**Visit note: unpowered hip walking aid, first size**

The customer supplies mobility aids to a large manufacturer of rehabilitation goods, which reopens the price every year. They want a hip walking aid for older people who walk alone but tire early. It is worn over clothes at the pelvis and thighs. It has no battery or motor: it takes energy from the stride as the thigh swings back, and returns it as the thigh comes forward.

**Wearer**
- 85 to 95 cm round the pelvis, 38 to 45 cm round the thigh above the knee, 1.55 to 1.75 m tall.
- Leg length and amount of help are set by hand, without tools.

**Help and movement**
- Rated peak 3.1 N m at each hip on the highest setting, with the thigh fully back. It must turn down to 2 N m or less.
- No push on a seated wearer, with the thigh raised 60 degrees or more.
- The thigh must move from 20 degrees behind upright to 100 degrees forward, and sideways for a side step.

**Size, safety and use**
- 1.4 kg at most, complete.
- No more than 55 mm thick over the hip joint, to clear chair arms.
- No gap at the moving hip joint may admit an 8 mm fingertip.
- One hour's walking a day for two years, at about one stride a second.
- Light rain and sweat.
- A service bench must be able to open the hip joint with hand tools.

**Business**
- 10,000 complete aids a year.
- Works cost aim: 60 euros each, tooling apart. The manufacturer will ask for less each year, so they dislike left and right versions of anything that could be common.

Processes and suppliers are open.

## Design

## What the stride asks for

Two years at an hour a day is 3,600 × 730 = 2.6 million strides, so the working contact should roll.

The hip-to-knee distance is about 0.245 of height: 380 to 430 mm here. To stay above the kneecap, the push must land roughly 320 to 370 mm below the hip. With a shortest lever of 290 mm, 3.1 N m is about 11 N on the thigh; at 370 mm it is 8.4 N.

## Help when walking, none when seated

| Option | At 3.1 N m | Verdict |
|---|---|---|
| Elastic strap down the front | 80 mm ahead of the hip it needs 39 N, which drags the belt down at every stride | Rejected |
| Torsion spring on the hip axis, fixed at both ends, slack at 51° | 3.1 N m over 76° is 0.041 N m/degree; at 90° it pushes a seated thigh down with 1.6 N m | Rejected |
| Cam, roller and compression spring | The round part of the cam gives no torque | Chosen |

The cam's base radius is 9.5 mm and its flank radius 20 mm. The flank meets a 16 mm roller at 51° of flexion and lifts it 6.0 mm by 25° of extension, where it gains 9.2 mm per radian.

The spring has 3 mm wire, 18 mm outside diameter and 9.5 active coils: 25 N/mm. A knob moves its far seat 6.25 mm in five turns.

- Lowest: (1.0 + 6.0) mm × 25 N/mm × 9.2 mm = 1.6 N m.
- Highest: (7.25 + 6.04) mm × 25 N/mm × 9.2 mm = 3.06 N m, at 333 N.
- Stress: 8 × 333 × 15 / (π × 3³) × 1.31 = 620 MPa.
- Length: 37.5 mm at its shortest, 34.5 mm solid.

The knob needs about 0.5 N m at 333 N, or 30 N at its 33 mm rim.

## A flat pod that carries its own forces

Laying the spring radially, in the plane of the swing, keeps the pod thin. From the mounting screws' heads to the outer cover it is 46.7 mm.

The pivot pin and spring guide sit on one 4 mm steel carrier, so the covers bear no spring load. The cam presses the roller with 360 N. The arm turns on two plastic bushes, 8 mm bore and 5.5 mm long. The one in the cam lies nearly in line with the roller and also takes the pole's tilt: I estimate 420 / (8 × 5.5) = 10 MPa, still to be tested. The side thrust of 130 N goes into a square follower in the guide.

The hip axis lies at the centre of the pod's nose curve. A shoulder on the arm therefore follows the cover at 1.3 to 2.3 mm over the whole swing. The arm's slot is 6.6 mm high at the cover's lip. Two padded posts end the swing at 25° back and 120° forward.

## Holding 3.1 N m on a soft belt

The hip plate reaches to a clip at each end, 179 mm apart, so the torque becomes 3.1 / 0.179 = 17 N up at one and down at the other. The rear clip is a closed loop; the front clip hooks over the pad and has a closed tunnel round the webbing.

The plate is 3 mm aluminium, about 12,500 mm² and 100 g. Steel of equal stiffness would be 2.1 mm thick and add some 210 g for the pair, which takes 1.23 kg past the limit.

The pad is 70 mm wide and 7 mm thick. Its tongues end 347 mm from the spine. At 950 mm girth the front clip reaches 326 mm, so it stays on the pad. The webbing is 1,220 mm long and runs through a ladder lock in each half of the buckle, so the buckle stays central. Tabs of hook tape on the stabilising strap hold each pod on the hip axis.

## Reaching the front of the thigh

A straight bar down the outside would push half a thigh's width off centre: 11 N × 72 mm = 0.8 N m of twist in the strap. A pole with two bends ends over the front, and the strap behind the thigh draws it forward.

Its first straight turns in the arm's root block and is itself the sideways hinge, which saves a fork. It has no stop for a spreading leg to overload; two O-rings give drag.

The pole is 5 mm spring steel. At full length the root sees about 8.4 N × 0.3 m = 2.5 N m, or 200 MPa in the full section. The first seat for the thumb screw governs, at about 300 MPa; its fatigue life has to be worked out before release.

For length, the pole slides in a tube over 80 mm in 10 mm steps. Holes for a 3 mm pin would leave 1 mm of wire each side, so a thumb screw's ball point sits in shallow seats along a flat instead. A key pin keeps the tube on when the screw is out. The strap plate swivels 20° each way.

## Processes for 10,000 sets a year

| Pieces | Material | Process and what it asks |
|---|---|---|
| Pod covers, knob | PP | Injection moulding; draft, even walls |
| Clips, follower, strap plate | Acetal | Injection moulding |
| Spring guide; tube shoe | PA6-GF30; PA6 | Injection moulding, slides for the bores |
| Hip plates | Aluminium 5052-H32 | Stamped, two plain bends, painted |
| Carrier | S235 | Blanked, holes finished in one jig |
| Arms | Aluminium A380 | Die cast with draft, shoulder cored |
| Cam | Sintered steel | Pressed, hardened, bore ground |
| Pivot pin | C10C | Cold headed, journal ground |
| Spring | Spring steel | Coiled, ends ground |
| Adjusting screw, nut | 11SMnPb30, brass C360 | Turned |
| Poles | Spring steel | Bent, then milled |
| Root block, tube | Aluminium 6063-T6 | Sawn from profile and tube |
| Lock collar | Aluminium 6061-T6 | Turned |
| Stop pads | TPU | Cut from tube |
| Pad, webbing, straps | Fabric, foam | Cut and sewn |

Bought: track rollers, bushes, buckle, O-rings, hook tape, binding, rivets, spacers, stop posts, spring pins, dowels, clips, washers, nuts and screws. There are no cables or hoses.

For the price, both sides share covers, knob, cam, follower, guide, carrier and clips. Of the rigid pieces only hip plate, arm and pole are handed.

## Assembly and service

1. Pin the cam to the arm; press in the bushes.
2. Load screw, nut, knob, spring and follower into the guide. With the knob backed off this takes 25 N; a keeper screw then holds the cartridge together.
3. Build the carrier with posts, pin, arm and cartridge.
4. Rivet the clips to the hip plate, then screw on inner cover and carrier. Close the outer cover.
5. Add pole, tube and thigh strap. Thread the belt and hem its tails.

Four screws release the outer cover, which lifts off past the knob. Two are reached through holes in the hip plate, two above its edge with the pad pushed aside.

## Check against the brief

| Target | Verdict |
|---|---|
| Pelvis 85–95 cm | Met: at 95 cm about 135 mm of webbing a side is left for wrap, hem and grip |
| Thigh 38–45 cm | Met: at 45 cm the 605 mm strap has about 180 mm for eye and fold-back |
| Height 1.55–1.75 m | Met: strap plate 290 to 370 mm below the hip |
| Settings by hand | Met: knob and thumb screw |
| 3.1 N m, down to 2 | Turned down: met, 1.6. Peak: just missed, 3.06 at the cam. The spring needs at least 0.2 mm more preload, plus an allowance for its tolerance. Friction lowers what is returned; to be tested |
| No push above 60° | Met: spring help ends at 51° |
| 20° back, 100° forward | Met: 25° and 120° |
| Side step | Hinge free; strap comfort to be tested |
| 1.4 kg | Met: 1.23 kg |
| 55 mm thick | Met for the pod alone: 46.7 mm. Missed from the wearer's side: plate and belt hold the pod off the body, so its face stands about 78 mm from the pad's inner face; room between chair arms to be tested. Before release 78 − 55 = 23 mm must go: hip plate and poles reshaped to bring the pod closer, with finger room kept under the knob, and the pod itself made thinner. Closer alone isn't enough, as plate to outer cover is 44.5 mm and pad, webbing, hook tape and strap add 7 + 1.5 + 1 + 2 = 11.5 mm, 56 mm in all |
| 8 mm fingertip | Met round the pod: 2.3 mm at the shoulder, 6.6 mm at the slot. Missed under the arm, where more than 12 mm stays open to the hip plate; that gap doesn't close as the arm swings. Before release it must be filled to under 8 mm wherever the arm passes over the plate. A plain spacer can't do that: the plate's front wing bends away at 46°, so the gap grows to about 70 mm near its end. The filler's shape has to be worked out together with the new hip plate, and must leave a raised thigh free |
| 2.6 million strides | To be tested |
| Rain and sweat | To be tested, once the pod is changed as below |
| Opens with hand tools | Met: four cover screws open the pod; two guide screws and a clip free the arm |
| 10,000 a year | The processes suit it; suppliers' capacity still to be confirmed |
| 60 euros | Not costed: piece prices and assembly time have to be added up before release. Served by common pieces, moulding, stamping and the bent-wire pole |

None of the changes due before release is in the model yet: it still has the pod's face about 78 mm out and the open gap under the arm.

Still open, to be settled before release:
- The pod has only a lap joint and an open arm slot, so water can reach the greased works. It needs a drain and a rust-proof spring.
- The spring is unpeened; I estimate a fatigue margin of only 1.3 to 1.4 at the top setting. It must be peened and the margin worked out again.
- There is no parking notch: an unstrapped pole sinks until the cam carries it. The customer must be asked whether that will do.
- Hip alignment relies on the wearer pressing the hook tabs down in the right place. The pod needs a mark to line up with the hip.

design.py (build123d, millimetres) builds the pieces and their assembly, and ends with product, the parts list, where each made piece names the folder of its shop programs. Its other words: bodies: what moves as one, the first standing still; joins: how the copies of a body hold; flexible: thin and springy; order: each copy with the way it comes from, and how far; show: about six seconds of the product at work; stands: false if it is held, hung or bolted down; mounted: what a wall, door or bench holds; set: formed after fitting; along: threaded on before the wire is fixed; in_place: wound, tied or threaded where it sits; yearly: how many are made in a year; spec: the ratings, loads, sizes and flows of such a product. Part 1 of 3:

FILE: design.py
"""Passive hip walking aid, size S: a belt, two spring pods, two telescopic poles and two thigh straps."""
import functools
import math
from bisect import bisect
from itertools import accumulate

from build123d import *


UP = (Align.CENTER, Align.CENTER, Align.MIN)
DOWN = (Align.CENTER, Align.CENTER, Align.MAX)
DRAFT = 0.5  # ribs, bosses and bores of mouldings
LEAD_IN = 0.3  # chamfer at the mouth of a seat
SCREW_D, SCREW_CORE, SCREW_HOLE = 3, 2.5, 3.4  # M3, with its tapping and clearance holes

# Where the right pod's widest section is: x forward, y to the wearer's left. The left side is its mirror image.
POD_X, POD_Y, POD_Z = -89, -159, 43.4
HIP_OFFSET = 12  # from there to the hip axis, which is the centre of the nose's curve: the arm's shoulder keeps a gap too narrow for a finger
HIP_SPLAY = 37
BELT_RISE = 42  # the belt's middle above the pod's
BELT_Z = POD_Z + BELT_RISE
FLEXION, MOST_FLEXION, MOST_EXTENSION = 86, 120, 25  # of the thigh in its strap, from standing upright
NECK_ANGLE = 150  # from forward, about the hip axis

# Pod: x along the neck from the widest section, z outward, the seam at z = 0
POD_NOSE, POD_NECK = 50, 65.5  # the neck ends short of the knob, so that the outer cover lifts off past it
# x, half width, height and fullness of the outer cover, depth and fullness of the inner cover
POD_ROWS = [(0, 41, 21, 3.5, 20, 5), (4, 41, 21, 3.5, 20, 5), (18, 38, 21, 3.4, 20, 5), (30, 33, 20, 3, 20, 5), (40, 26.5, 17.5, 2.6, 18.5, 4),
            (48, 20, 16, 2.2, 16.5, 2.8), (56, 15.5, 14.7, 2, 14.7, 2), (62, 14.5, 14.5, 2, 14.5, 2), (86, 14.5, 14.5, 2, 14.5, 2)]
POD_WALL, POD_DRAFT = 2.2, 1.5
LIP_H, LIP_SKIN, LIP_GAP, LIP_END = 2.2, 1, 0.15, 58  # lap joint of the covers
SHELF_Z = -LIP_H - 0.2
FOOT_D, FOOT_Z = 50, -20.5  # flat on which the pod sits on the hip plate
SLOT_Z, SLOT_ANGLE = -8.8, 88  # the arm's slot, to each side of the nose
COVER_SCREWS, PILOT_DEPTHS = [(5, 34), (5, -34), (42, 18), (42, -18)], [15.5, 15.5, 13, 13]
BOSS_D, BOSS_PILOT, BOSS_RIB, BOSS_DRAFT = 6, 2.4, 1.4, 0.6
WELL_D, WELL_OD, WELL_WEB, WELL_FLOOR, WELL_HOLE, WELL_DRAFT = 6, 8.6, 5, 2, 3.2, 0.7
MOUNT_PCD, MOUNT_HOLE, SPACER_D, SPACER_L, SLEEVE_WALL, NUT_HOLE = 40, 4.5, 8, 5, 1.6, 13  # three M4
MOUNT_D, MOUNT_ANGLES = 4, (0, 135, 225)

# Works of the pod, x from the hip axis: cam, follower and adjusting thread are greased, and the machine screws have a locking patch
CARRIER_T, WINDOW_X, WINDOW_D = 4, 17, 16
CARRIER_Z = FOOT_Z + SPACER_L
DECK_Z = CARRIER_Z + CARRIER_T
PIVOT_D, PIVOT_PLAY, PIVOT_AF, PIVOT_STUD, PIVOT_STUD_L, PIVOT_TOP, PIVOT_GROOVE, PIVOT_CLIP_T = 8, 0.04, 14, 6, 12, 7.5, 7, 0.9
BUSH_OD, BUSH_GRIP, BUSH_T, BUSH_PLAY, SHIM_T, END_PLAY = 10, 0.08, 1, 0.04, 0.5, 0.25
CAM_R, CAM_T, CAM_FLANK_R, CAM_FLANK_ARC, CAM_NOSE_R, CAM_TAIL, CAM_LEAD, CAM_LAND = 9.5, 6, 20, 59, 2, 4.5, 0.4, 0.15
CAM_PIN_D, CAM_PINS = 3, [(8.5, 4), (8.5, -4)]
# The flank meets the roller at this flexion; further forward the hip swings freely. At the middle setting the help rises
# from 0.3 N m at 30 of flexion, which carries the pole's weight, by 1.0 upright and 1.7 at 15 of extension to 2.3 at the stop
CAM_ENGAGES = 51
# Needle track roller NATR5, with a thick, crowned outer ring between two side washers: it takes 360 N at most, of a static rating of 3.2 kN
ROLLER_D, ROLLER_W, ROLLER_RACE_D, ROLLER_WASHER_D, ROLLER_WASHER_T = 16, 12, 10, 12.5, 0.5
ROLLER_PIN_D, ROLLER_PIN_L, ROLLER_PIN_SEAT, ROLLER_PLAY = 5, 18, 4.97, 0.2
ROLLER_X, CAM_OFFSET, CAM_WORKS = CAM_R + ROLLER_D / 2, CAM_FLANK_R - CAM_R, math.radians(CAM_ENGAGES + MOST_EXTENSION)
LIFT = math.sqrt((CAM_FLANK_R + ROLLER_D / 2) ** 2 - (CAM_OFFSET * math.sin(CAM_WORKS)) ** 2) - CAM_OFFSET * math.cos(CAM_WORKS) - ROLLER_X
# The follower is a crosshead that lies wholly in the guide's channel, with the roller's axis between its ends. Its flat sides take the cam's
# side thrust, 130 N and 2.5 MPa at most; they taper as the channel does, for 0.2 of play at full lift and 0.3 at none
FOLLOWER_PLAY, FOLLOWER_CORNER, CHEEK_GAP, SPIGOT_L, SPIGOT_T = 0.2, 0.8, ROLLER_W + ROLLER_PLAY, 2.5, 2.2
FOLLOWER_NOSE, FOLLOWER_FLOOR, FOLLOWER_SEAT = ROLLER_X - 6, ROLLER_X + 8.5, ROLLER_X + 10.7  # the cam's lobe passes between the cheeks
CHANNEL_END, CHANNEL_W, CHANNEL_H, CHANNEL_CORNER, CHANNEL_WALL, CHANNEL_LEAD, CORE_DRAFT = 36, 21.9, 19.8, 0.5, 2.2, 0.4, 0.55  # its size at its inner end
NOTCH_L, NOTCH_W = 3.5, CAM_T + 1.6  # in its sides, for the cam's lobe
# A screw in front of the follower's nose keeps the loose cartridge together; in the pod the cam lifts the follower off it
KEEPER_L, KEEPER_Z, KEEPER_PLAY = 8, 15.6, 0.3
KEEPER_X = FOLLOWER_NOSE - SCREW_D / 2 - KEEPER_PLAY
# 25 N/mm: the knob sets a peak of 1.6 to 3.1 N m. At its shortest the spring is 37.5 long (solid at 34.5), and bears 333 N and 620 MPa, 33% of the wire's strength
SPRING_WIRE, SPRING_OD, SPRING_COILS, SPRING_FREE, SPRING_SPIGOT = 3, 18, 9.5, 50.8, 11.6
ADJUST_D, ADJUST_PITCH, ADJUST_TURNS = 8, 1.25, 5  # M8 left hand: clockwise gives more help
ADJUST_TRAVEL = ADJUST_TURNS * ADJUST_PITCH
NUT_D, NUT_AF, NUT_FLANGE, NUT_SLEEVE, NUT_CHAMFER = 20.4, 18.4, 2, 5.5, 0.4
COLLAR_X, ADJUST_COLLAR_D, ADJUST_COLLAR_T = 80, 13, 1.5
STEM_D, STEM_END, STEM_CHAMFER, KNURL_D = 6, 91, 0.4, 5.5  # the knurl passes the shim and the guide's bore
TIP_D, TIP_PITCH, TIP_L, TIP_WASHER_T = 5, 0.8, 8.5, 1  # M5: a washer and a lock nut end the nut's travel
NUT_X = COLLAR_X - NUT_FLANGE - ADJUST_TRAVEL / 2  # the spring's far seat, at the middle setting
THREAD_FROM = COLLAR_X - NUT_FLANGE - NUT_SLEEVE - ADJUST_TRAVEL
GUIDE_OD, GUIDE_BORE, GUIDE_AF, GUIDE_MOUTH, GUIDE_WALL, GUIDE_NOSE, RING_SEAT_D, RING_CORD = 23.6, 20.8, 18.7, FOLLOWER_NOSE, 3, 3, 12.5, 1.5
GUIDE_FLOOR = COLLAR_X + ADJUST_COLLAR_T + SHIM_T
GUIDE_SCREWS, GUIDE_PEGS = ([(x, y) for y in (18, -18)] for x in (21, 33))  # the screws hold it down, the pegs take the spring's thrust
LEG_D, WEB_T, PEG_LEG_D, PEG_D, PEG_L, PEG_HOLE, GUIDE_WASHER_T = 7, 2, 5, 4.5, 3, 4.7, 0.5
MOUNT_RELIEF_D = 5  # in the channel's floor, over the tip of the mounting screw that lies under it
STOP_R, STOP_POST_D, STOP_POST_L, STOP_SINK, STOP_PAD_D, STOP_PAD_BORE, STOP_PAD_L = 24, 8, 10, 9.2, 12, 7.6, 7.5  # good for 10 N m, as the pole is

# Knob
KNOB_D, KNOB_X, KNOB_L, KNOB_RIBS, KNOB_FLUTE_D, KNOB_EDGE = 33, 78, 15, 30, 1.8, 1.2
KNOB_BORE, KNOB_TOP, KNOB_HUB_D, KNOB_GRIP, KNOB_PLAY = 28.6, 2, 10, 0.2, 0.4

# Output arm and root block
ARM_T, ARM_W, ARM_DRAFT, ARM_TIP_R = 5, 16, 2, 6
HUB_R, GATE_FLAT = 9, 8.4  # the hub lies inside the cam's base circle, out of the roller's way
ARM_Z = -CAM_T / 2 - ARM_T
GUARD_X, GUARD_T, GUARD_H, GUARD_EDGE, GUARD_BLEND = 39.5, 10, 11, 2.5, 4  # shoulder in front of the slot
GUARD_WALL = 3.2  # it is cored from behind
ROOT_U, ROOT_V, ROOT_ANGLE = 74, 36, 66  # middle of the block, forward of and above the hip axis
BLOCK_L, BLOCK_H, BLOCK_BACK, BLOCK_FRONT, BLOCK_EDGE = 24, 15, 5.5, 8.5, 2.5
BLOCK_SCREWS = [(4, -5.5), (-4, -5.5)]
KEY_W, KEY_H, KEY_PLAY = 3, 1.5, 0.3  # a rib on the arm passes the hip's torque to the block
BLOCK_BORE, BLOCK_SEAT, BLOCK_PASSAGE, BLOCK_THREAD, BLOCK_PILOT = 7, 5.8, 5.5, 6, 7
# The pole turns freely in the block, so that a leg that spreads meets no stop, and it folds in for packing.
# A spring pin across the block lies in a round groove of the pole and keeps it in; it knocks out from either side
CROSS_PIN_D, CROSS_PIN_L, CROSS_PIN_PLAY, POLE_GROOVE_D, POLE_GROOVE_R = 2.5, 12, 0.1, 4, 1.5
CROSS_PIN_Z = (POLE_GROOVE_D + CROSS_PIN_D) / 2 + CROSS_PIN_PLAY
DRAG_CORD, DRAG_X = 1.2, 7.2  # a dry O-ring of 90 Shore behind each bush keeps the pole from flapping

# Pole: straights, and before each bend the twist of its plane
POLE_D, POLE_R, POLE_TAIL, POLE_CHAMFER = 5, 40, 14, 0.5
POLE_ROOT, POLE_SLANT, POLE_SHANK = 32, 88, 124
POLE_TWISTS, POLE_BENDS = (-105, 98), (62, -62)
FLAT_DEEP, SLIDE_TRAVEL, SEAT_PITCH, SEAT_DEEP = 0.8, 80, 10, 0.6  # the thumb screw's ball point sits in one of a row of seats
FLAT_END_R = 1  # the flat is stretched at every stride, so it runs out in a radius

# Telescopic end, measured along the shank from the end of the second bend. It stands fully out: on an upright wearer
# the strap plate lies 290 to 370 below the hip axis, above the kneecap at a height of 1.45 to 1.80 m
TUBE_OD, TUBE_BORE, TUBE_FROM, TUBE_TO = 10, 5.2, 96, 201
LOCK_D, LOCK_FROM, LOCK_L, LOCK_NOSE_D, LOCK_NOSE_L, LOCK_EDGE = 14, 83, 21, 8, 4, 0.8
LOCK_BORE, LOCK_SOCKET, LOCK_SCREW_X, LOCK_SCREW_D, LOCK_SCREW_L = 5.1, 10.1, 89.5, 3, 8
KEY_PIN_D, KEY_PIN_L, KEY_PIN_X, KEY_PIN_PLAY = 2, 10, 93.5, 0.1  # fixed across the flat: with the screw out it still keys the tube and keeps it on
SHOE_D, SHOE_L, SWIVEL_X = 13.6, 25, 191
SHOE_BORE, SHOE_SEAT, SHOE_CORE, SHOE_END = 9.8, 20, 9.4, 2  # drilled out for the tube's press fit; its floor stops the pole at the shortest length
KEEL_W, KEEL_Z, STUD_D, SWIVEL_PLAY, SWIVEL_WASHER_T = 7, -9, 6.4, 0.4, 0.8
SWIVEL_RANGE, LUG_D, LUG_H, LUG_R = 20, 4, 2.5, 10
CUFF_L, CUFF_W, CUFF_T, CUFF_DECK, CUFF_SLOT_Y, CUFF_SLOT_W = 35, 41, 6.5, 2.7, 14.5, 4
SWIVELLED = 12
STRAP_L, STRAP_W, STRAP_T, STRAP_CORNER = 605, 25, 2, 8
THIGH_PAD_L, THIGH_PAD_W, THIGH_PAD_T, THIGH_PAD_CORNER = 80, 32, 4, 6

# Hip plate: flat middle, two bends toward the body, and a belt clip on each wing
PLATE_T, PLATE_FLAT, PLATE_R = 3, 25, 25
REAR_BEND, REAR_WING, FRONT_BEND, FRONT_WING = 32, 60, 46, 67
CLIP_W, CLIP_WALL, HOOK_L = 22, 3.2, 27
TUNNEL_H, TUNNEL_WALL, TUNNEL_PLAY = 8, 1.8, 1  # for the 50 mm webbing and its hemmed tail
RIVET_V, RIVET_HOLE, PUNCH_HOLE = (27, 43), 3.1, 9
DRIVER_HOLE = 6.5  # to the two lower cover screws, so that the pod opens on its plate

# Belt, from the body outward
PAD_W, LINING_T, FOAM_T, PAD_CORNER = 70, 1, 5, 14
TONGUE_L, TONGUE_W = 60, 54  # the pad's narrow ends run on under the buckle, so that the front clips stay on it at every girth
BINDING_W, BINDING_T = 8, 0.5  # tape round the pad's edge
WEBBING_W, WEBBING_T, BACK_STRAP_T, BACK_STRAP_END = 50, 1.5, 2, 45
WEBBING_L, TAIL_L = 1220, 58  # as cut, and the last straight of its right tail
HEM_L, HEM_R = 12, 2.25
LAP_GAP = 0.1  # between two plies of one strap
BAR_WRAP = 4  # from a buckle's bar to the middle of the webbing round it
# Webbing and straps have a loop face outside, on which hook tape holds about 8 N a square centimetre
TAPE_L, TAPE_T, BACK_TAPE_W, BACK_TAPE_IN, TAB_W = 30, 1, 38, 3, 30
PAD_T = 2 * LINING_T + FOAM_T
REAR_GAP, FRONT_GAP = BINDING_T + PAD_T + WEBBING_T + BACK_STRAP_T, BINDING_T + PAD_T + TUNNEL_WALL + TUNNEL_H
BUCKLE_W, BUCKLE_H, BUCKLE_L, BUCKLE_SOCKET, BUCKLE_SLOT, BUCKLE_BAR, BUCKLE_WALL, BUCKLE_RING = 57, 10, 86, 59, 4, 5, 1.8, 9  # for 50 mm webbing, with a ladder lock in each half
SOCKET_AT, SOCKET_HEADING, PLUG_AT, PLUG_HEADING = (150, -69), 114, (131, 104), -90  # the bars that the webbing goes round


def polar(r, angle):
    return r * math.cos(math.radians(angle)), r * math.sin(math.radians(angle))


def mirrored(place):
    """The same place on the left side, for a piece that is symmetric about its XZ plane or mirrored in it."""
    plane, flip = Plane(place), lambda v: Vector(v.X, -v.Y, v.Z)
    return Plane(flip(plane.origin), flip(plane.x_dir), flip(plane.z_dir)).location


def both(*places):
    return [*places, *(mirrored(place) for place in places)]


def bent(place, straight, twist, angle):
    """The place after a straight and a bend of the pole."""
    r = math.copysign(POLE_R, angle)
    return place * Pos(straight, 0, 0) * Rot(twist, 0, 0) * Pos(0, r, 0) * Rot(0, 0, angle) * Pos(0, -r, 0)


def wing(side, angle):
    """On the plate's inner face, where a wing leaves its bend. side: 1 front, -1 rear."""
    return Pos(side * PLATE_FLAT, 0, -PLATE_T - PLATE_R) * Rot(0, side * angle, 0) * Pos(0, 0, PLATE_R)


MOUNTS = [polar(MOUNT_PCD / 2, a) for a in MOUNT_ANGLES]
CARRIER_MOUNTS = [(x + HIP_OFFSET, y) for x, y in MOUNTS]
SWING = MOST_FLEXION + MOST_EXTENSION
ARM_ANGLE = NECK_ANGLE - 180 + SWING / 2 - (MOST_FLEXION - FLEXION)  # the swing is centred on the pod's nose
CAM_ANGLE = NECK_ANGLE - ARM_ANGLE + FLEXION - CAM_ENGAGES  # where the flank begins, from the arm
STOP_ANGLE = 180 - SWING / 2 - math.degrees(math.asin((ARM_W + STOP_PAD_D) / 2 / STOP_R))
STOPS = [polar(STOP_R, a) for a in (STOP_ANGLE, -STOP_ANGLE)]
KEY_PIN_Z = POLE_D / 2 - FLAT_DEEP + KEY_PIN_PLAY + KEY_PIN_D / 2
SEATS = [LOCK_SCREW_X - SLIDE_TRAVEL + k * SEAT_PITCH for k in range(SLIDE_TRAVEL // SEAT_PITCH + 1)]
FLAT_FROM, FLAT_TO = SEATS[0] - LOCK_SCREW_D, KEY_PIN_X + KEY_PIN_D / 2
LUG_ANGLE = SWIVEL_RANGE + math.degrees(math.asin((KEEL_W + LUG_D) / 2 / LUG_R))

SIDE = Pos(POD_X, POD_Y, POD_Z) * Rot(0, 0, -HIP_SPLAY) * Rot(90, 0, 0)  # x forward, y up, z outward
SHELL = SIDE * Rot(0, 0, NECK_ANGLE)
POD = SHELL * Pos(-HIP_OFFSET, 0, 0)
HIP = POD * Rot(0, 0, -NECK_ANGLE)
ARM = HIP * Rot(0, 0, ARM_ANGLE) * Pos(0, 0, ARM_Z)
BLOCK_ON_ARM = Rot(0, 0, -ARM_ANGLE) * Pos(ROOT_U, ROOT_V, ARM_T) * Rot(0, 0, ROOT_ANGLE)
BLOCK = ARM * BLOCK_ON_ARM
ROOT = BLOCK * Pos(0, 0, BLOCK_H / 2)
SLANT_ON_ROOT = bent(Pos(), POLE_ROOT, POLE_TWISTS[0], POLE_BENDS[0])
SHANK_ON_ROOT = bent(SLANT_ON_ROOT, POLE_SLANT, POLE_TWISTS[1], POLE_BENDS[1])
ROOT_ON_SHANK = SHANK_ON_ROOT.inverse()
SHANK = ROOT * SHANK_ON_ROOT  # x along the tube, z away from the thigh
SWIVEL = SHANK * Pos(SWIVEL_X, 0, 0)
RIGHT_CUFF, LEFT_CUFF = both(SWIVEL * Rot(0, 0, SWIVELLED))
PLATE = SIDE * Pos(0, 0, FOOT_Z)
REAR_CLIP = PLATE * wing(-1, REAR_BEND) * Pos(-REAR_WING, BELT_RISE, 0)
FRONT_CLIP = PLATE * wing(1, FRONT_BEND) * Pos(FRONT_WING, BELT_RISE, 0)


# ---------------------------------------------------------------- bands: corners (x, y, radius) on the middle of their thickness
def legs(corners):
    """The direction of each straight, and the angle turned at each corner (positive to the left)."""
    ways = [(Vector(*b[:2]) - Vector(*a[:2])).normalized() for a, b in zip(corners, corners[1:])]
    return ways, [math.atan2(a.cross(b).Z, a.dot(b)) for a, b in zip(ways, ways[1:])]


def beside(corners, gap):
    """The same course, gap further to the left."""
    ways, turns = legs(corners)
    out = []
    for corner, way, turn in zip(corners, [ways[0], *ways], [0, *turns, 0]):
        p = Vector(*corner[:2]) + Vector(-way.Y, way.X) * gap - way * gap * math.tan(turn / 2)
        out.append((p.X, p.Y, corner[2] - math.copysign(1, turn) * gap) if turn else (p.X, p.Y))
    return out


def toward(a, b, along, left=0.0, *radius):
    """The point so far from a toward b, and so far to the left."""
    way = legs([a, b])[0][0]
    return a[0] + way.X * along - way.Y * left, a[1] + way.Y * along + way.X * left, *radius


def meet(a, b, c, d, radius):
    """The corner where the line through a and b meets that through c and d."""
    first, second = legs([a, b])[0][0], legs([c, d])[0][0]
    return toward(a, b, (Vector(*c[:2]) - Vector(*a[:2])).cross(second).Z / first.cross(second).Z, 0, radius)


def band_length(corners):
    cut = sum(c[2] * (2 * abs(math.tan(turn / 2)) - abs(turn)) for c, turn in zip(corners[1:], legs(corners)[1]))
    return sum(math.dist(a[:2], b[:2]) for a, b in zip(corners, corners[1:])) - cut


def band(corners, thickness):
    """A band seen on its edge."""
    sides = [beside(corners, s * thickness / 2) for s in (1, -1)]
    ways, turns = legs(corners)
    with BuildSketch() as edge:
        with BuildLine():
            for side in sides:
                here = side[0]
                for (x, y, r), before, after, turn in zip(side[1:-1], ways, ways[1:], turns):
                    reach = r * abs(math.tan(turn / 2))
                    if (Vector(x, y) - before * reach - here).length > 0.001:  # a hem's two corners are one half circle
                        here = Line(here, Vector(x, y) - before * reach) @ 1
                    here = TangentArc(here, Vector(x, y) + after * reach, tangent=before) @ 1
                Line(here, side[-1])
            Line(sides[0][0], sides[1][0])
            Line(sides[0][-1], sides[1][-1])
        make_face()
    return edge.sketch


def end_corners(part, ends, width):
    """The short edges at the corners of a band's ends."""
    return [min(part.edges(), key=lambda e: (e.center() - Vector(x, y, z)).length) for x, y in ends for z in (width / 2, -width / 2)]


def at_clip(clip, along, deep, *radius, side=1):
    """A point in line with a clip, so deep inside the plate's wing. side: 1 right, -1 left."""
    p = (clip * Pos(along, 0, -deep)).position
    return p.X, side * p.Y, *radius


def under_end(corners, inset, left):
    """The place of a hook tape on a band's first straight."""
    way = legs(corners)[0][0]
    return Pos(*toward(*corners[:2], inset + TAPE_L / 2, left)) * Rot(0, 0, math.degrees(math.atan2(way.Y, way.X)))


def ladder(side, along, outward, *radius):
    """A point by the middle bar of the buckle's socket (1) or plug (-1): so far toward the other half, and so far toward its outer face."""
    bar, heading = (SOCKET_AT, SOCKET_HEADING) if side > 0 else (PLUG_AT, PLUG_HEADING)
    return toward(bar, tuple(Vector(bar) + Vector(polar(1, heading))), along, -side * outward, *radius)


def tail(side, lap, last, reach):
    """The webbing round a ladder lock's bar, back along lap through the front clip, so far toward last, and into its hem."""
    lock = [ladder(side, BAR_WRAP, 5, 3), ladder(side, -BAR_WRAP, 5, 3), meet(ladder(side, -BAR_WRAP, 5), ladder(side, -BAR_WRAP, 0), *lap[:2], 8)]
    hem = [toward(lap[-1], last, reach + along, 2 * side * HEM_R * out, *r) for along, out, *r in ((0, 0, HEM_R), (0, 1, HEM_R), (-HEM_L, 1))]
    return lock + lap[1:] + hem


def belt_side(side):
    """The lining's face, from the rear clip past the front clip."""
    return [at_clip(REAR_CLIP, 24, REAR_DEEP, 45, side=side), (-48, -119 * side, 80),
            at_clip(FRONT_CLIP, -26, FRONT_DEEP, 30, side=side), at_clip(FRONT_CLIP, 22, FRONT_DEEP, 40, side=side)]


def tongue(before, shoulder, straight, heading):
    """The bend and the end of a tongue, which runs straight on from the wide pad's end and then turns to heading."""
    bend = toward(shoulder, before, -straight, 0, 20)
    course = lambda reach: [bend, tuple(Vector(*bend[:2]) + Vector(polar(reach, heading)))[:2]]
    return course(30 + TONGUE_L - band_length([shoulder, *course(30)]))


REAR_DEEP, FRONT_DEEP = (CLIP_WALL + gap - BINDING_T for gap in (REAR_GAP, FRONT_GAP))
BUNCH = [at_clip(REAR_CLIP, -17, REAR_DEEP, 14), (-108, -18, 18), at_clip(REAR_CLIP, -51, REAR_DEEP, 20, side=-1)]  # the slack pad between the rear clips
WIDE = [(83, -118), *belt_side(1)[::-1], *BUNCH, *belt_side(-1), (82, 111)]  # from the right end round the back to the left
BELT = [*tongue(WIDE[1], WIDE[0], 10, 51)[::-1], *WIDE[1:-1], *tongue(WIDE[-2], WIDE[-1], 30, -68)]
LINING, FOAM, FACING = ((beside(BELT, gap), beside(WIDE, gap)) for gap in (LINING_T / 2, PAD_T / 2, PAD_T - LINING_T / 2))
# The webbing is sewn to the pad behind the hips only, so that the front clips slide along it
ON_PAD, IN_TUNNEL = (beside(BELT, PAD_T + gap + WEBBING_T / 2) for gap in (0, TUNNEL_WALL))
WAIST = [ladder(1, BAR_WRAP, -3, 5), *IN_TUNNEL[1:4], *ON_PAD[4:-4], *IN_TUNNEL[-4:-2], toward(IN_TUNNEL[-3], IN_TUNNEL[-2], 45, 0, 30), ladder(-1, BAR_WRAP, -3, 5)]
LAP, ON_WEBBING, ON_TAPE, OVER_STRAP = (beside(WAIST, WEBBING_T / 2 + gap) for gap in (
    LAP_GAP + WEBBING_T / 2, BACK_STRAP_T / 2, TAPE_T + BACK_STRAP_T / 2, TAPE_T + BACK_STRAP_T + LAP_GAP + WEBBING_T / 2))
# Both ends run through a ladder lock, so that the buckle stays in the middle. They let out from a girth of 750 to 1050,
# which is the pelvis under a waist of 950, with 40 of each tail left to grip
RIGHT_TAIL = tail(1, LAP[:3], LAP[3], TAIL_L)
LEFT_LAP = [*LAP[:-4:-1], meet(LAP[-3], LAP[-4], OVER_STRAP[-4], OVER_STRAP[-5], 30), OVER_STRAP[-5]]
webbing_course = lambda reach: [*RIGHT_TAIL[::-1], *WAIST, *tail(-1, LEFT_LAP, OVER_STRAP[-6], reach)]
WEBBING = webbing_course(30 + WEBBING_L - band_length(webbing_course(30)))
# The stabilising strap runs through both rear clips, and hook tape holds its ends on the webbing
NAPE = meet(ON_WEBBING[5], ON_WEBBING[6], ON_WEBBING[-6], ON_WEBBING[-7], 60)
BACK_STRAP = [toward(ON_TAPE[4], ON_TAPE[3], BACK_STRAP_END), ON_TAPE[4], ON_WEBBING[5], NAPE, ON_WEBBING[-6], ON_TAPE[-5], toward(ON_TAPE[-5], ON_TAPE[-4], BACK_STRAP_END)]
# A tab of hook tape is riveted between each plate and its rear clip. Pressed on the strap in front of the clip and behind it,
# it holds the pod on the hip axis both ways; peeled off, it lets the plate slide, for a hip axis up to 260 from the spine
ON_STRAP = beside(BACK_STRAP, (BACK_STRAP_T + TAPE_T) / 2)
TAB = [toward(ON_STRAP[2], ON_STRAP[1], TAPE_L), toward(ON_STRAP[2], ON_STRAP[1], 3, 0, 20), *(at_clip(REAR_CLIP, s * (CLIP_W / 2 + 1.5), TAPE_T / 2, 3) for s in (1, -1)),
       at_clip(REAR_CLIP, -CLIP_W / 2 - 7, CLIP_WALL - TAPE_T / 2, 3), at_clip(REAR_CLIP, -CLIP_W / 2 - TAPE_L, CLIP_WALL - TAPE_T / 2)]


def thigh_strap(free, loop, eye):
    """The free end comes through one slot of the strap plate and lies back on the loop, on its hook tape; the other end is sewn into an eye through the other slot."""
    sewn = [toward(loop[-1], loop[-2], a, STRAP_T + LAP_GAP, *r) for a, *r in ((30, 8), (42,))]
    course = lambda reach: [*(toward(loop[1], loop[2], a, STRAP_T + TAPE_T, *r) for a, *r in ((reach,), (12, 20))), *free, *loop, *eye, *sewn]
    return course(30 + STRAP_L - band_length(course(30)))


def thigh_pad(loop, before):
    course = lambda after: beside([toward(loop[4], loop[3], before), loop[4], toward(loop[4], loop[5], after)], -(STRAP_T + THIGH_PAD_T) / 2)
    return course(30 + THIGH_PAD_L - band_length(course(30)))


# x across the strap plate toward the other leg, y away from the thigh
IN_SLOT = CUFF_SLOT_Y + (CUFF_SLOT_W - STRAP_T) / 2  # the strap bears on the slot's outer wall
RIGHT_LOOP = [(IN_SLOT, -55, 9), (58, -9, 25), (121, -22, 28), (136, -97, 32), (70, -101, 50), (15, -68, 100), (-37, -22, 25)]
LEFT_LOOP = [(IN_SLOT, -21, 4), (66, -18, 50), (133, -58, 38), (132, -114, 24), (53, -93, 50), (14, -54, 60), (-30, -28, 9)]
RIGHT_STRAP = thigh_strap([(36, 9, 14), (IN_SLOT, 9, 8)], RIGHT_LOOP, [(-37, 2, 7), (-IN_SLOT, 0, 7), (-IN_SLOT, -26, 8)])
LEFT_STRAP = thigh_strap([(39, 22, 16), (IN_SLOT, 31, 11)], LEFT_LOOP, [(-26, -4, 4), (-IN_SLOT, -4, 4), (-IN_SLOT, -27, 8)])
RIGHT_PAD, LEFT_PAD = thigh_pad(RIGHT_LOOP, 24), thigh_pad(LEFT_LOOP, 43)


def rounded_band(course, thickness, width, corner, past=0.0):
    """A band with round corners, grown by past all round its outline."""
    course = [toward(course[0], course[1], -past), *course[1:-1], toward(course[-1], course[-2], -past)]
    with BuildPart() as ply:
        extrude(band(course, thickness), amount=width / 2 + past, both=True)
        fillet(end_corners(ply.part, (course[0], course[-1]), width + 2 * past), corner + past)
    return ply.part


def pad_ply(whole, wide, thickness):
    """One layer of the belt's pad: its wide middle, and a tongue at each end."""
    with BuildPart() as ply:
        add(rounded_band(whole, thickness, TONGUE_W, PAD_CORNER))
        add(rounded_band(wide, thickness, PAD_W, PAD_CORNER))
    return ply.part


def make_belt_lining():
    return pad_ply(*LINING, LINING_T)


def make_belt_foam():
    return pad_ply(*FOAM, FOAM_T)


def make_belt_facing():
    return pad_ply(*FACING, LINING_T)


def binding_skin(course, width):
    thickness = PAD_T + 2 * BINDING_T
    with BuildPart() as skin:
        add(rounded_band(course, thickness, width, PAD_CORNER, BINDING_T))
        fillet([e for f in skin.faces().filter_by(Axis.Z) for e in f.edges() if abs(e.length - thickness) > 0.001], 2.5 * BINDING_T)
    return skin.part


def make_belt_binding():
    """Round the pad's edge, and across the root of each tongue."""
    whole, wide = FOAM
    with BuildPart() as tape:
        add(binding_skin(whole, TONGUE_W))
        add(binding_skin(wide, PAD_W))
        add(pad_ply(whole, wide, PAD_T), mode=Mode.SUBTRACT)
        add(rounded_band(wide, 2 * PAD_T, PAD_W, PAD_CORNER, -BINDING_W), mode=Mode.SUBTRACT)
        for end, bend, root in ((whole[0], whole[1], wide[0]), (whole[-1], whole[-2], wide[-1])):
            with BuildPart(mode=Mode.SUBTRACT) as panel:
                course = [toward(end, bend, BINDING_W), bend, toward(root, bend, BINDING_T)]
                extrude(band(course, 2 * PAD_T), amount=TONGUE_W / 2 - BINDING_W, both=True)
                fillet(end_corners(panel.part, course[:1], TONGUE_W - 2 * BINDING_W), PAD_CORNER - BINDING_W)
    return tape.part


def make_belt_webbing():
    with BuildPart() as webbing:
        extrude(band(WEBBING, WEBBING_T), amount=WEBBING_W / 2, both=True)
    return webbing.part


def make_stabilising_strap():
    with BuildPart() as strap:
        extrude(band(BACK_STRAP, BACK_STRAP_T), amount=WEBBING_W / 2, both=True)
        fillet(end_corners(strap.part, (BACK_STRAP[0], BACK_STRAP[-1]), WEBBING_W), PAD_CORNER)
    return strap.part


def make_right_thigh_strap():
    with BuildPart() as strap:
        extrude(band(RIGHT_STRAP, STRAP_T), amount=STRAP_W / 2, both=True)
        fillet(end_corners(strap.part, RIGHT_STRAP[:1], STRAP_W), STRAP_CORNER)
    return strap.part


def make_left_thigh_strap():
    with BuildPart() as strap:
        extrude(band(LEFT_STRAP, STRAP_T), amount=STRAP_W / 2, both=True)
        fillet(end_corners(strap.part, LEFT_STRAP[:1], STRAP_W), STRAP_CORNER)
    return strap.part


def make_right_thigh_pad():
    with BuildPart() as pad:
        extrude(band(RIGHT_PAD, THIGH_PAD_T), amount=THIGH_PAD_W / 2, both=True)
        fillet(end_corners(pad.part, (RIGHT_PAD[0], RIGHT_PAD[-1]), THIGH_PAD_W), THIGH_PAD_CORNER)
    return pad.part


def make_left_thigh_pad():
    with BuildPart() as pad:
        extrude(band(LEFT_PAD, THIGH_PAD_T), amount=THIGH_PAD_W / 2, both=True)
        fillet(end_corners(pad.part, (LEFT_PAD[0], LEFT_PAD[-1]), THIGH_PAD_W), THIGH_PAD_CORNER)
    return pad.part


# ---------------------------------------------------------------- hip plate and belt clips
REAR_ZONE, FRONT_ZONE = (math.radians(a) * (PLATE_R + PLATE_T / 2) for a in (REAR_BEND, FRONT_BEND))
REAR_TIP, FRONT_TIP = -(PLATE_FLAT + REAR_ZONE + REAR_WING), PLATE_FLAT + FRONT_ZONE + FRONT_WING
PLATE_OUTLINE = [(REAR_TIP - 13, 51, 8), (-78, 51, 90), (5, 22, 165), (56, 28, 60), (94, 51, 30), (FRONT_TIP + 12, 51, 8), (FRONT_TIP + 12, 19, 8),
                 (92, 17, 36), (44, -38, 50), (-26, -38, 70), (REAR_TIP - 13, 16, 14)]
ACCESS = [tuple(Vector(COVER_SCREWS[k]).rotate(Axis.Z, NECK_ANGLE))[:2] for k in (0, 2)]
PLATE_HOLES = ([(*polar(-HIP_OFFSET, NECK_ANGLE), NUT_HOLE)] + [(*polar(MOUNT_PCD / 2, NECK_ANGLE + a), MOUNT_HOLE) for a in MOUNT_ANGLES]
               + [(u, v, RIVET_HOLE) for u in (REAR_TIP, FRONT_TIP) for v in RIVET_V])


def plate_blank():
    with BuildSketch() as blank:
        with BuildLine():
            FilletPolyline([c[:2] for c in PLATE_OUTLINE], radius=[c[2] for c in PLATE_OUTLINE], close=True)
        make_face()
        for u, v, d in PLATE_HOLES:
            with Locations((u, v)):
                Circle(d / 2, mode=Mode.SUBTRACT)
    return blank.sketch


def plate_between(u0, u1):
    with BuildSketch() as part:
        add(plate_blank())
        with Locations(((u0 + u1) / 2, 0)):
            Rectangle(abs(u1 - u0), 200, mode=Mode.INTERSECT)
    return part.sketch


def plate_section(side, angle):
    """Across the plate, so far into one of its bends."""
    u = side * (PLATE_FLAT + math.radians(angle) * (PLATE_R + PLATE_T / 2))
    span = plate_between(u - 0.0001, u + 0.0001).bounding_box()
    corners = [(0, span.min.Y, 0), (0, span.max.Y, 0), (0, span.max.Y, PLATE_T), (0, span.min.Y, PLATE_T)]
    return wing(side, angle) * Face(Wire.make_polygon(corners))


@functools.cache
def make_right_hip_plate():
    with BuildPart() as plate:
        extrude(plate_between(-PLATE_FLAT, PLATE_FLAT), amount=PLATE_T, dir=(0, 0, -1))
        for side, angle, zone in ((-1, REAR_BEND, REAR_ZONE), (1, FRONT_BEND, FRONT_ZONE)):
            loft([plate_section(side, angle * k / 6) for k in range(7)])
            start = side * (PLATE_FLAT + zone)
            extrude(wing(side, angle) * Pos(-start, 0, 0) * plate_between(start, side * 200), amount=PLATE_T, dir=Plane(wing(side, angle)).z_dir)
        with Locations(*ACCESS):
            Hole(DRIVER_HOLE / 2, PLATE_R)
    return plate.part


def make_left_hip_plate():
    with BuildPart() as plate:
        add(mirror(make_right_hip_plate(), Plane.XZ, mode=Mode.PRIVATE))
    return plate.part


CLIP_RIVETS = [v - BELT_RISE for v in RIVET_V]
CLIP_ROOM = PAD_W + 2 * BINDING_T + 0.4
TAB_Y = sum(CLIP_RIVETS) / 2


def rivet_holes():
    with BuildPart() as holes:
        with Locations(*[(0, y) for y in CLIP_RIVETS]):
            Cylinder(RIVET_HOLE / 2, 2 * CLIP_WALL, align=DOWN)
    return holes.part


def punch_holes():
    """Room for the riveting punch"""
    with BuildPart() as holes:
        with BuildSketch(Plane.XY.offset(-2 * CLIP_WALL)):
            with Locations(*[(0, y) for y in CLIP_RIVETS]):
                Circle(PUNCH_HOLE / 2)
        extrude(amount=-2 * REAR_GAP, taper=-1)
    return holes.part


def make_rear_clip():
    """A closed loop round belt and stabilising strap: the spring lifts this end of the plate. x along the belt, z outward."""
    with BuildPart() as clip:
        with BuildSketch(Plane.YZ):
            with Locations((0, -CLIP_WALL - REAR_GAP / 2)):
                RectangleRounded(CLIP_ROOM + 2 * CLIP_WALL, REAR_GAP + 2 * CLIP_WALL, 2.5)
                RectangleRounded(CLIP_ROOM, REAR_GAP, 0.8, mode=Mode.SUBTRACT)
            with Locations((TAB_Y, 0)):  # takes the anchor tab
                RectangleRounded(TAB_W + 1, 2 * TAPE_T, 0.4, mode=Mode.SUBTRACT)
        extrude(amount=CLIP_W / 2, both=True, taper=DRAFT)
        add(rivet_holes(), mode=Mode.SUBTRACT)
        add(punch_holes(), mode=Mode.SUBTRACT)
    return clip.part


def make_front_clip():
    """A hook over the pad's upper edge, and a closed tunnel round the webbing, which holds this end of the plate up and down at any waist. x along the belt, z outward."""
    back, top, tunnel = -CLIP_WALL - FRONT_GAP, CLIP_ROOM / 2, WEBBING_W + TUNNEL_PLAY
    rim, floor = tunnel / 2 + CLIP_WALL, -CLIP_WALL - TUNNEL_H - TUNNEL_WALL
    with BuildPart() as clip:
        with BuildSketch(Plane.YZ):
            with BuildLine():
                FilletPolyline((-rim, 0), (top + CLIP_WALL, 0), (top + CLIP_WALL, back - CLIP_WALL), (top - HOOK_L, back - CLIP_WALL), (top - HOOK_L, back), (top, back), (top, -CLIP_WALL),
                               (rim - 1, -CLIP_WALL), (rim - 1, floor), (-rim, floor), radius=[2.5, 2.5, 2.5, 1, 1.5, 0.8, 0.8, 0.8, 2.5, 2.5], close=True)
            make_face()
            with Locations((0, -CLIP_WALL - TUNNEL_H / 2)):
                RectangleRounded(tunnel, TUNNEL_H, 0.8, mode=Mode.SUBTRACT)
        extrude(amount=CLIP_W / 2, both=True, taper=DRAFT)
        add(rivet_holes(), mode=Mode.SUBTRACT)
        add(punch_holes(), mode=Mode.SUBTRACT)
    return clip.part


# ---------------------------------------------------------------- pod covers
def pod_section(x, half, high, n, side, base, slope):
    """Half a section across the pod, on one side of the seam. n: 2 an ellipse, 5 nearly square."""
    lean = min(slope * high, 0.6 * half)
    turns = [k * math.pi / 400 for k in range(401)]
    rise = [math.sin(t) ** (2 / n) if 0 < k < 400 else 0 for k, t in enumerate(turns)]
    fine = [Vector(x, (half - lean * r) * math.copysign(abs(math.cos(t)) ** (2 / n), math.cos(t)), side * (base + (high - base) * r)) for t, r in zip(turns, rise)]
    run = [0, *accumulate((b - a).length for a, b in zip(fine, fine[1:]))]
    spots = [(bisect(run, s := run[-1] * k / 14) - 1, s) for k in range(1, 14)]
    points = [fine[0], *(fine[i] + (fine[i + 1] - fine[i]) * ((s - run[i]) / (run[i + 1] - run[i])) for i, s in spots), fine[-1]]
    ways = [Vector(0, -lean, way * side * high).normalized() * (run[-1] / 14) for way in (1, -1)]
    return Wire([Edge.make_spline(points, ways, parameters=list(range(15)), scale=False), Edge.make_line(points[-1], points[0])])


def evenly(rows, count=34):
    """Rows at even steps, on smooth curves through the given ones."""
    steps = [math.hypot(b[0] - a[0], max(abs(b[1] - a[1]), abs(b[2] - a[2]))) for a, b in zip(rows, rows[1:])]
    rates = [[(v - u) / h for u, v in zip(a, b)] for a, b, h in zip(rows, rows[1:], steps)]
    slopes = [rates[0], *([2 * p * q / (p + q) if p * q > 0 else 0 for p, q in zip(a, b)] for a, b in zip(rates, rates[1:])), rates[-1]]
    out = []
    for i in range(count):
        s, k = i * sum(steps) / (count - 1), 0
        while k < len(steps) - 1 and s > steps[k]:
            s, k = s - steps[k], k + 1
        t, h = s / steps[k], steps[k]
        out.append([(1 + 2 * t) * (1 - t) ** 2 * a + t * (1 - t) ** 2 * h * p + t * t * (3 - 2 * t) * b + t * t * (t - 1) * h * q
                    for a, b, p, q in zip(rows[k], rows[k + 1], slopes[k], slopes[k + 1])])
    return out


def with_neighbours(rows):
    return zip(rows, [rows[0], *rows], [*rows[1:], rows[-1]])


def pod_rows(side, wall):
    """From the oval nose to well past the neck's end, so far inside the skin."""
    rows = [(r[0], r[1], *(r[2:4] if side > 0 else r[4:])) for r in POD_ROWS]
    rows = [(r[0], *(r[i] - wall * math.hypot(1, (b[i] - a[i]) / (b[0] - a[0])) for i in (1, 2)), r[3]) for r, a, b in with_neighbours(rows)]
    rows[-1] = (rows[-1][0] + bool(wall), *rows[-1][1:])
    _, half, high, n = rows[0]
    nose = [(-(POD_NOSE - wall) * math.cos(a), half * math.sin(a), high * (1 - math.cos(a) ** n) ** (1 / n), 2 + (n - 2) * math.sin(a) ** 0.5)
            for a in map(math.radians, (4, 10, 17, 25, 34, 44, 55, 66, 78))]
    return nose + rows


@functools.cache
def pod_body(side, wall=0.0):
    """The pod outside (1) or inside (-1) of its seam. With wall: the room in it, which reaches 1 past the seam and past the neck."""
    draft = lambda a, b: math.tan(math.radians(POD_DRAFT)) * min(math.hypot(1, (b[1] - a[1]) / (b[0] - a[0])), 4)
    return Solid.make_loft([pod_section(*r, side, -bool(wall), draft(a, b)) for r, a, b in with_neighbours(evenly(pod_rows(side, wall)))])


def seam(inset, end):
    """Points along the seam, so far inside it, from the neck round the nose and back."""
    edge = [tuple(row[:2]) for row in evenly(pod_rows(1, inset), 45) if row[0] < end]
    return [(x, -y) for x, y in edge[::-1]] + edge


def neck_end(side):
    """What lies beyond the neck's end face, which has draft."""
    with BuildPart() as beyond:
        with Locations(Pos(POD_NECK, 0, 0) * Rot(0, -side, 0)):
            Box(25, 40, 40, align=(Align.MIN, Align.CENTER, Align.CENTER))
    return beyond.part


def make_outer_cover():
    with BuildPart() as bosses:
        with BuildSketch(Plane.XY.offset(SHELF_Z)):
            with Locations(*COVER_SCREWS):
                Circle(BOSS_D / 2)
        extrude(amount=POD_ROWS[0][2] - SHELF_Z, taper=-BOSS_DRAFT)
        with BuildSketch(Plane.XY.offset(0.5)):  # ribs to the wall
            with Locations(*[Pos(x, y) * Rot(0, 0, math.degrees(math.atan2(y, 0.4 * x))) * Pos(BOSS_D, 0) for x, y in COVER_SCREWS]):
                Rectangle(1.6 * BOSS_D, BOSS_RIB)
        extrude(amount=POD_ROWS[0][2], taper=-BOSS_DRAFT)
    with BuildPart() as lip:
        with BuildSketch():
            with BuildLine():
                outer, inner = (Spline(seam(inset, LIP_END)) for inset in (LIP_SKIN + LIP_GAP, POD_WALL - LIP_GAP))
                Line(outer @ 0, inner @ 0)
                Line(outer @ 1, inner @ 1)
            make_face()
        extrude(amount=LIP_H, dir=(0, 0, -1))
    with BuildPart() as cover:
        add(pod_body(1))
        add(pod_body(1, POD_WALL), mode=Mode.SUBTRACT)
        add(neck_end(1), mode=Mode.SUBTRACT)
        add(bosses.part & pod_body(1, POD_WALL / 2))
        add(split(bosses.part, Plane.XY.offset(-0.5), Keep.BOTTOM, mode=Mode.PRIVATE))
        add(lip.part)
        for (x, y), depth in zip(COVER_SCREWS, PILOT_DEPTHS):
            with Locations((x, y, SHELF_Z)):
                Cone(BOSS_PILOT / 2, BOSS_PILOT / 2 - depth * math.tan(math.radians(BOSS_DRAFT)), depth, align=UP, mode=Mode.SUBTRACT)
    return cover.part


def rebate():
    """Takes the outer cover's lip."""
    with BuildPart() as step:
        with BuildSketch(Plane.XY.offset(SHELF_Z)):
            with BuildLine():
                rim = Spline(seam(LIP_SKIN, LIP_END + 4))
                Line(rim @ 1, rim @ 0)
            make_face()
        extrude(amount=-SHELF_Z, dir=(0, 0, 1))
    return step.part


def arm_slot():
    with BuildPart() as slot:
        with BuildSketch(Plane.XY.offset(SLOT_Z)):
            with Locations((-HIP_OFFSET, 0)):
                Polygon((0, 0), polar(70, 180 - SLOT_ANGLE), (-70, 70), (-70, -70), polar(70, 180 + SLOT_ANGLE), align=None)
        extrude(amount=10, taper=-2)
    return slot.part


def screw_wells():
    with BuildPart() as wells:
        with BuildSketch(Plane.XY.offset(SHELF_Z - WELL_FLOOR)):
            with Locations(*COVER_SCREWS):
                Circle(WELL_D / 2)
        extrude(amount=FOOT_Z, taper=-WELL_DRAFT)
    return wells.part


def foot_holes():
    with BuildPart() as holes:
        with BuildSketch(Plane.XY.offset(FOOT_Z)):
            with Locations((-HIP_OFFSET, 0)):
                Circle(NUT_HOLE / 2)
            with Locations(*MOUNTS):
                Circle(SPACER_D / 2 + 0.1)
        extrude(amount=SPACER_L, taper=-1)
    return holes.part


def inner_skin():
    with BuildPart() as skin:
        add(pod_body(-1))
        with BuildSketch(Plane.XY.offset(FOOT_Z)):
            Circle(FOOT_D / 2)
        extrude(amount=2, taper=-10)
        add(neck_end(-1), mode=Mode.SUBTRACT)
    return skin.part


def make_inner_cover():
    with BuildPart() as bosses:
        with BuildSketch(Plane.XY.offset(SHELF_Z + 0.5)):
            with Locations(*COVER_SCREWS):
                Circle(WELL_OD / 2)
        extrude(amount=FOOT_Z, taper=-WELL_DRAFT)
        with BuildSketch(Plane.XY.offset(SHELF_Z + 0.5)):  # webs to the wall
            with Locations(*[(x, y + math.copysign(WELL_OD / 2, y)) for x, y in COVER_SCREWS[:2]]):
                Rectangle(WELL_WEB, WELL_OD)
        extrude(amount=FOOT_Z, taper=-WELL_DRAFT)
        with BuildSketch(Plane.XY.offset(CARRIER_Z)):
            with Locations(*MOUNTS):
                Circle(SPACER_D / 2 + SLEEVE_WALL)
        extrude(amount=-SPACER_L, taper=-2)
    with BuildPart() as cover:
        add(inner_skin())
        add(pod_body(-1, POD_WALL), mode=Mode.SUBTRACT)
        add(bosses.part & pod_body(-1, POD_WALL / 2))
        add(rebate(), mode=Mode.SUBTRACT)
        add(arm_slot(), mode=Mode.SUBTRACT)
        add(screw_wells(), mode=Mode.SUBTRACT)
        with BuildSketch():
            with Locations(*COVER_SCREWS):
                Circle(WELL_HOLE / 2)
        extrude(amount=SHELF_Z - WELL_FLOOR, mode=Mode.SUBTRACT)
        add(foot_holes(), mode=Mode.SUBTRACT)
    return cover.part


def make_knob():
    """z along the neck, from the skirt's rim."""
    hub_z = GUIDE_FLOOR + GUIDE_WALL + KNOB_PLAY - KNOB_X
    ceiling = KNOB_L - KNOB_TOP
    with BuildPart() as knob:
        with BuildSketch():
            Circle(KNOB_D / 2)
        extrude(amount=KNOB_L, taper=1)
        fillet(knob.edges().group_by(Axis.Z)[-1], KNOB_EDGE)
        with BuildSketch(Plane.XY.offset(1.5)):
            with PolarLocations(KNOB_D / 2 + 0.3, KNOB_RIBS):
                Circle(KNOB_FLUTE_D / 2)
        extrude(amount=KNOB_L, taper=-1.3, mode=Mode.SUBTRACT)
        with BuildSketch():
            Circle(KNOB_BORE / 2)
        extrude(amount=ceiling, taper=1, mode=Mode.SUBTRACT)
        with BuildSketch(Plane.XZ):  # hub, with a shoulder that keeps the friction ring in
            Polygon((0, hub_z), (KNOB_HUB_D / 2 - 0.4, hub_z), (KNOB_HUB_D / 2, hub_z + 0.5), (KNOB_HUB_D / 2, hub_z + GUIDE_NOSE), (KNOB_HUB_D / 2 + 0.8, hub_z + GUIDE_NOSE),
                    (KNOB_HUB_D / 2 + 0.9, ceiling), (0, ceiling), align=None)
        revolve(axis=Axis.Z)
        with BuildSketch(Plane.XZ):
            r, floor = (KNURL_D - KNOB_GRIP) / 2, STEM_END - KNOB_X
            Polygon((0, hub_z), (r + LEAD_IN, hub_z), (r, hub_z + LEAD_IN), (r, floor), (0, floor), align=None)
        revolve(axis=Axis.Z, mode=Mode.SUBTRACT)
    return knob.part


# ---------------------------------------------------------------- works of the pod
CARRIER_OUTLINE = [(-10, 16, 6), (5.5, 33, 7), (38.5, 21.5, 4.5)]
CARRIER_OUTLINE += [(x, -y, r) for x, y, r in CARRIER_OUTLINE[::-1]]
CARRIER_BORE = PIVOT_STUD + 0.1

def make_carrier():
    with BuildPart() as carrier:
        with BuildSketch():
            with BuildLine():
                FilletPolyline([c[:2] for c in CARRIER_OUTLINE], radius=[c[2] for c in CARRIER_OUTLINE], close=True)
            make_face()
        extrude(amount=CARRIER_T, dir=(0, 0, 1))
        with Locations(Plane.XY.offset(CARRIER_T)):
            Hole(CARRIER_BORE / 2)
            with Locations((WINDOW_X, 0)):
                Hole(WINDOW_D / 2)
            with Locations(*CARRIER_MOUNTS):
                Hole(MOUNT_D / 2)
            with Locations(*GUIDE_SCREWS):
                Hole(SCREW_D / 2)
            with Locations(*GUIDE_PEGS):
                Hole(PEG_HOLE / 2)
        with Locations(*[Pos(x, y) * Rot(180, 0, 0) for x, y in STOPS]):
            CounterSinkHole(MOUNT_HOLE / 2, STOP_SINK / 2, counter_sink_angle=90)
    return carrier.part


PIVOT_SHOULDER = ARM_Z - BUSH_T - SHIM_T
PIVOT_CLIP_Z = CAM_T / 2 + BUSH_T + SHIM_T + END_PLAY


def make_pivot_pin():
    r, stud = (PIVOT_D - PIVOT_PLAY) / 2, PIVOT_STUD / 2
    with BuildPart() as pin:
        with BuildSketch(Plane.XZ):
            Polygon((0, DECK_Z - PIVOT_STUD_L), (stud - 0.6, DECK_Z - PIVOT_STUD_L), (stud, DECK_Z - PIVOT_STUD_L + 0.6), (stud, DECK_Z), (r, DECK_Z), (r, PIVOT_CLIP_Z),
                    (PIVOT_GROOVE / 2, PIVOT_CLIP_Z), (PIVOT_GROOVE / 2, PIVOT_CLIP_Z + PIVOT_CLIP_T + 0.05), (r, PIVOT_CLIP_Z + PIVOT_CLIP_T + 0.05),
                    (r, PIVOT_TOP - 0.5), (r - 0.5, PIVOT_TOP), (0, PIVOT_TOP), align=None)
        revolve(axis=Axis.Z)
        with BuildSketch(Plane.XY.offset(DECK_Z)):
            RegularPolygon(PIVOT_AF / 2, 6, major_radius=False)
        extrude(amount=PIVOT_SHOULDER - DECK_Z)
    return pin.part


def cam_outline():
    """A base circle, a flank of one arc, a nose, and a tail for the two pins. x along the arm."""
    centre, end = Vector(polar(-CAM_OFFSET, CAM_ANGLE)), CAM_ANGLE + CAM_FLANK_ARC
    nose, tail = centre + Vector(polar(CAM_FLANK_R - CAM_NOSE_R, end)), Vector(CAM_TAIL, 0)
    span = tail - nose
    back = math.degrees(math.atan2(span.Y, span.X) - math.acos((CAM_NOSE_R - CAM_R) / span.length))
    with BuildSketch() as outline:
        with BuildLine():
            CenterArc((0, 0), CAM_R, 90, CAM_ANGLE - 90)
            CenterArc(centre, CAM_FLANK_R, CAM_ANGLE, CAM_FLANK_ARC)
            CenterArc(nose, CAM_NOSE_R, end, (back - end) % 360)
            Line(nose + Vector(polar(CAM_NOSE_R, back)), tail + Vector(polar(CAM_R, back)))
            CenterArc(tail, CAM_R, back, 90 - back)
            Line((CAM_TAIL, CAM_R), (0, CAM_R))
        make_face()
    return outline.sketch


def make_cam():
    with BuildPart() as cam:
        extrude(cam_outline(), amount=CAM_T / 2 - CAM_LEAD)
        with BuildSketch(Plane.XY.offset(CAM_T / 2 - CAM_LEAD)):  # lead-in for the roller as the cartridge is set down
            add(cam_outline())
            offset(amount=-CAM_LAND)
        extrude(amount=CAM_LEAD, taper=45)
        mirror(about=Plane.XY)
        Hole(BUSH_OD / 2)
        with Locations(Pos(0, 0, CAM_T / 2), Pos(0, 0, -CAM_T / 2) * Rot(180, 0, 0)):  # lead-in, with a land for the punch
            Cone(BUSH_OD / 2 + 0.2, BUSH_OD / 2 + 0.2 + LEAD_IN, LEAD_IN, align=DOWN, mode=Mode.SUBTRACT)
        with Locations(*CAM_PINS):
            Hole(CAM_PIN_D / 2)
    return cam.part


def flatted(d, af):
    """A round with two flats, square to x."""
    with BuildSketch() as section:
        Circle(d / 2)
        Rectangle(af, 2 * d, mode=Mode.INTERSECT)
    return section.sketch


def channel(x):
    """Width and height of the guide's channel, so far from the hip axis."""
    grow = 2 * (CHANNEL_END - x) * math.tan(math.radians(CORE_DRAFT))
    return CHANNEL_W + grow, CHANNEL_H + grow


def follower_moulding():
    """z along the neck from the hip axis, the roller's pin along y; it is moulded along x."""
    w, h = ((size - FOLLOWER_PLAY) / 2 for size in channel(FOLLOWER_NOSE + LIFT))
    eaves, lug, top = h - w * math.tan(math.radians(DRAFT)), SPRING_SPIGOT / 2, FOLLOWER_SEAT + SPIGOT_L
    with BuildPart() as lugs:  # they centre the spring
        with BuildSketch(Plane.YZ):
            with Locations((lug, FOLLOWER_SEAT), (-lug, FOLLOWER_SEAT)):
                Rectangle(2 * SPIGOT_T, 2 * SPIGOT_L)
        extrude(amount=lug, both=True, taper=DRAFT)
        with Locations((0, 0, FOLLOWER_SEAT - 1)):
            Cone(lug, lug - LEAD_IN, top - FOLLOWER_SEAT + 2, align=UP, mode=Mode.INTERSECT)
    with BuildPart() as follower:
        with BuildSketch(Plane.XY.offset(FOLLOWER_NOSE - 1)):
            Polygon((w, eaves), (0, h), (-w, eaves), (-w, -eaves), (0, -h), (w, -eaves), align=None)
            fillet(vertices().filter_by(lambda v: abs(v.X) > 1), FOLLOWER_CORNER)
        extrude(amount=top - FOLLOWER_NOSE, taper=CORE_DRAFT)
        with BuildSketch(Plane.YZ):  # two cheeks and the floor
            half = [(CHEEK_GAP / 2, FOLLOWER_FLOOR), (CHEEK_GAP / 2, FOLLOWER_NOSE), (2 * h, FOLLOWER_NOSE), (2 * h, FOLLOWER_SEAT)]
            Polygon(*half, *[(-y, z) for y, z in half[::-1]], align=None)
        extrude(amount=w + 1, both=True, taper=DRAFT, mode=Mode.INTERSECT)
        add(lugs.part)
    return follower.part


def make_follower():
    with BuildPart() as follower:
        add(follower_moulding())
        with Locations(Pos(0, 0, ROLLER_X) * Rot(90, 0, 0)):
            Hole(ROLLER_PIN_SEAT / 2)
    return follower.part


def guide_bore():
    """The bore for spring and nut, the follower's channel with its lead-in and notches, and the room in front of the mouth."""
    w, h = channel(GUIDE_MOUTH)
    mouth = Plane.YZ.offset(GUIDE_MOUTH)
    with BuildPart() as bore:
        extrude(Plane.YZ.offset(GUIDE_FLOOR) * Rot(0, 0, 90) * flatted(GUIDE_BORE, GUIDE_AF), amount=CHANNEL_END - GUIDE_FLOOR, taper=-CORE_DRAFT)
        with BuildSketch(Plane.YZ.offset(CHANNEL_END)):
            RectangleRounded(CHANNEL_W, CHANNEL_H, CHANNEL_CORNER)
        extrude(amount=GUIDE_MOUTH - CHANNEL_END, taper=-CORE_DRAFT)
        with BuildSketch(mouth):
            RectangleRounded(w + 2 * CHANNEL_LEAD, h + 2 * CHANNEL_LEAD, CHANNEL_CORNER + 1.5 * CHANNEL_LEAD)
        extrude(amount=2 * CHANNEL_LEAD, taper=30)
        with BuildSketch(mouth):
            Rectangle(w + 3 * CHANNEL_WALL, NOTCH_W)
        extrude(amount=NOTCH_L, taper=3)
        with BuildSketch(mouth):
            with Locations((0, h / 2 + 1.5 * CHANNEL_LEAD)):
                Rectangle(w + 4 * CHANNEL_WALL, h + 2 * CHANNEL_WALL, align=(Align.CENTER, Align.MAX))
        extrude(amount=-GUIDE_MOUTH, taper=-3)
    return bore.part


def guide_nose_bore():
    """The screw's bearing and the friction ring's seat."""
    seat, end = GUIDE_FLOOR + GUIDE_WALL, GUIDE_FLOOR + GUIDE_WALL + GUIDE_NOSE
    with BuildPart() as bore:
        with BuildSketch():
            Polygon((GUIDE_FLOOR, 0), (end, 0), (end, RING_SEAT_D / 2 + 0.5), (end - 0.7, RING_SEAT_D / 2), (seat, RING_SEAT_D / 2), (seat, STEM_D / 2 + 0.15), (GUIDE_FLOOR, STEM_D / 2 + 0.15), align=None)
        revolve(axis=Axis.X)
    return bore.part
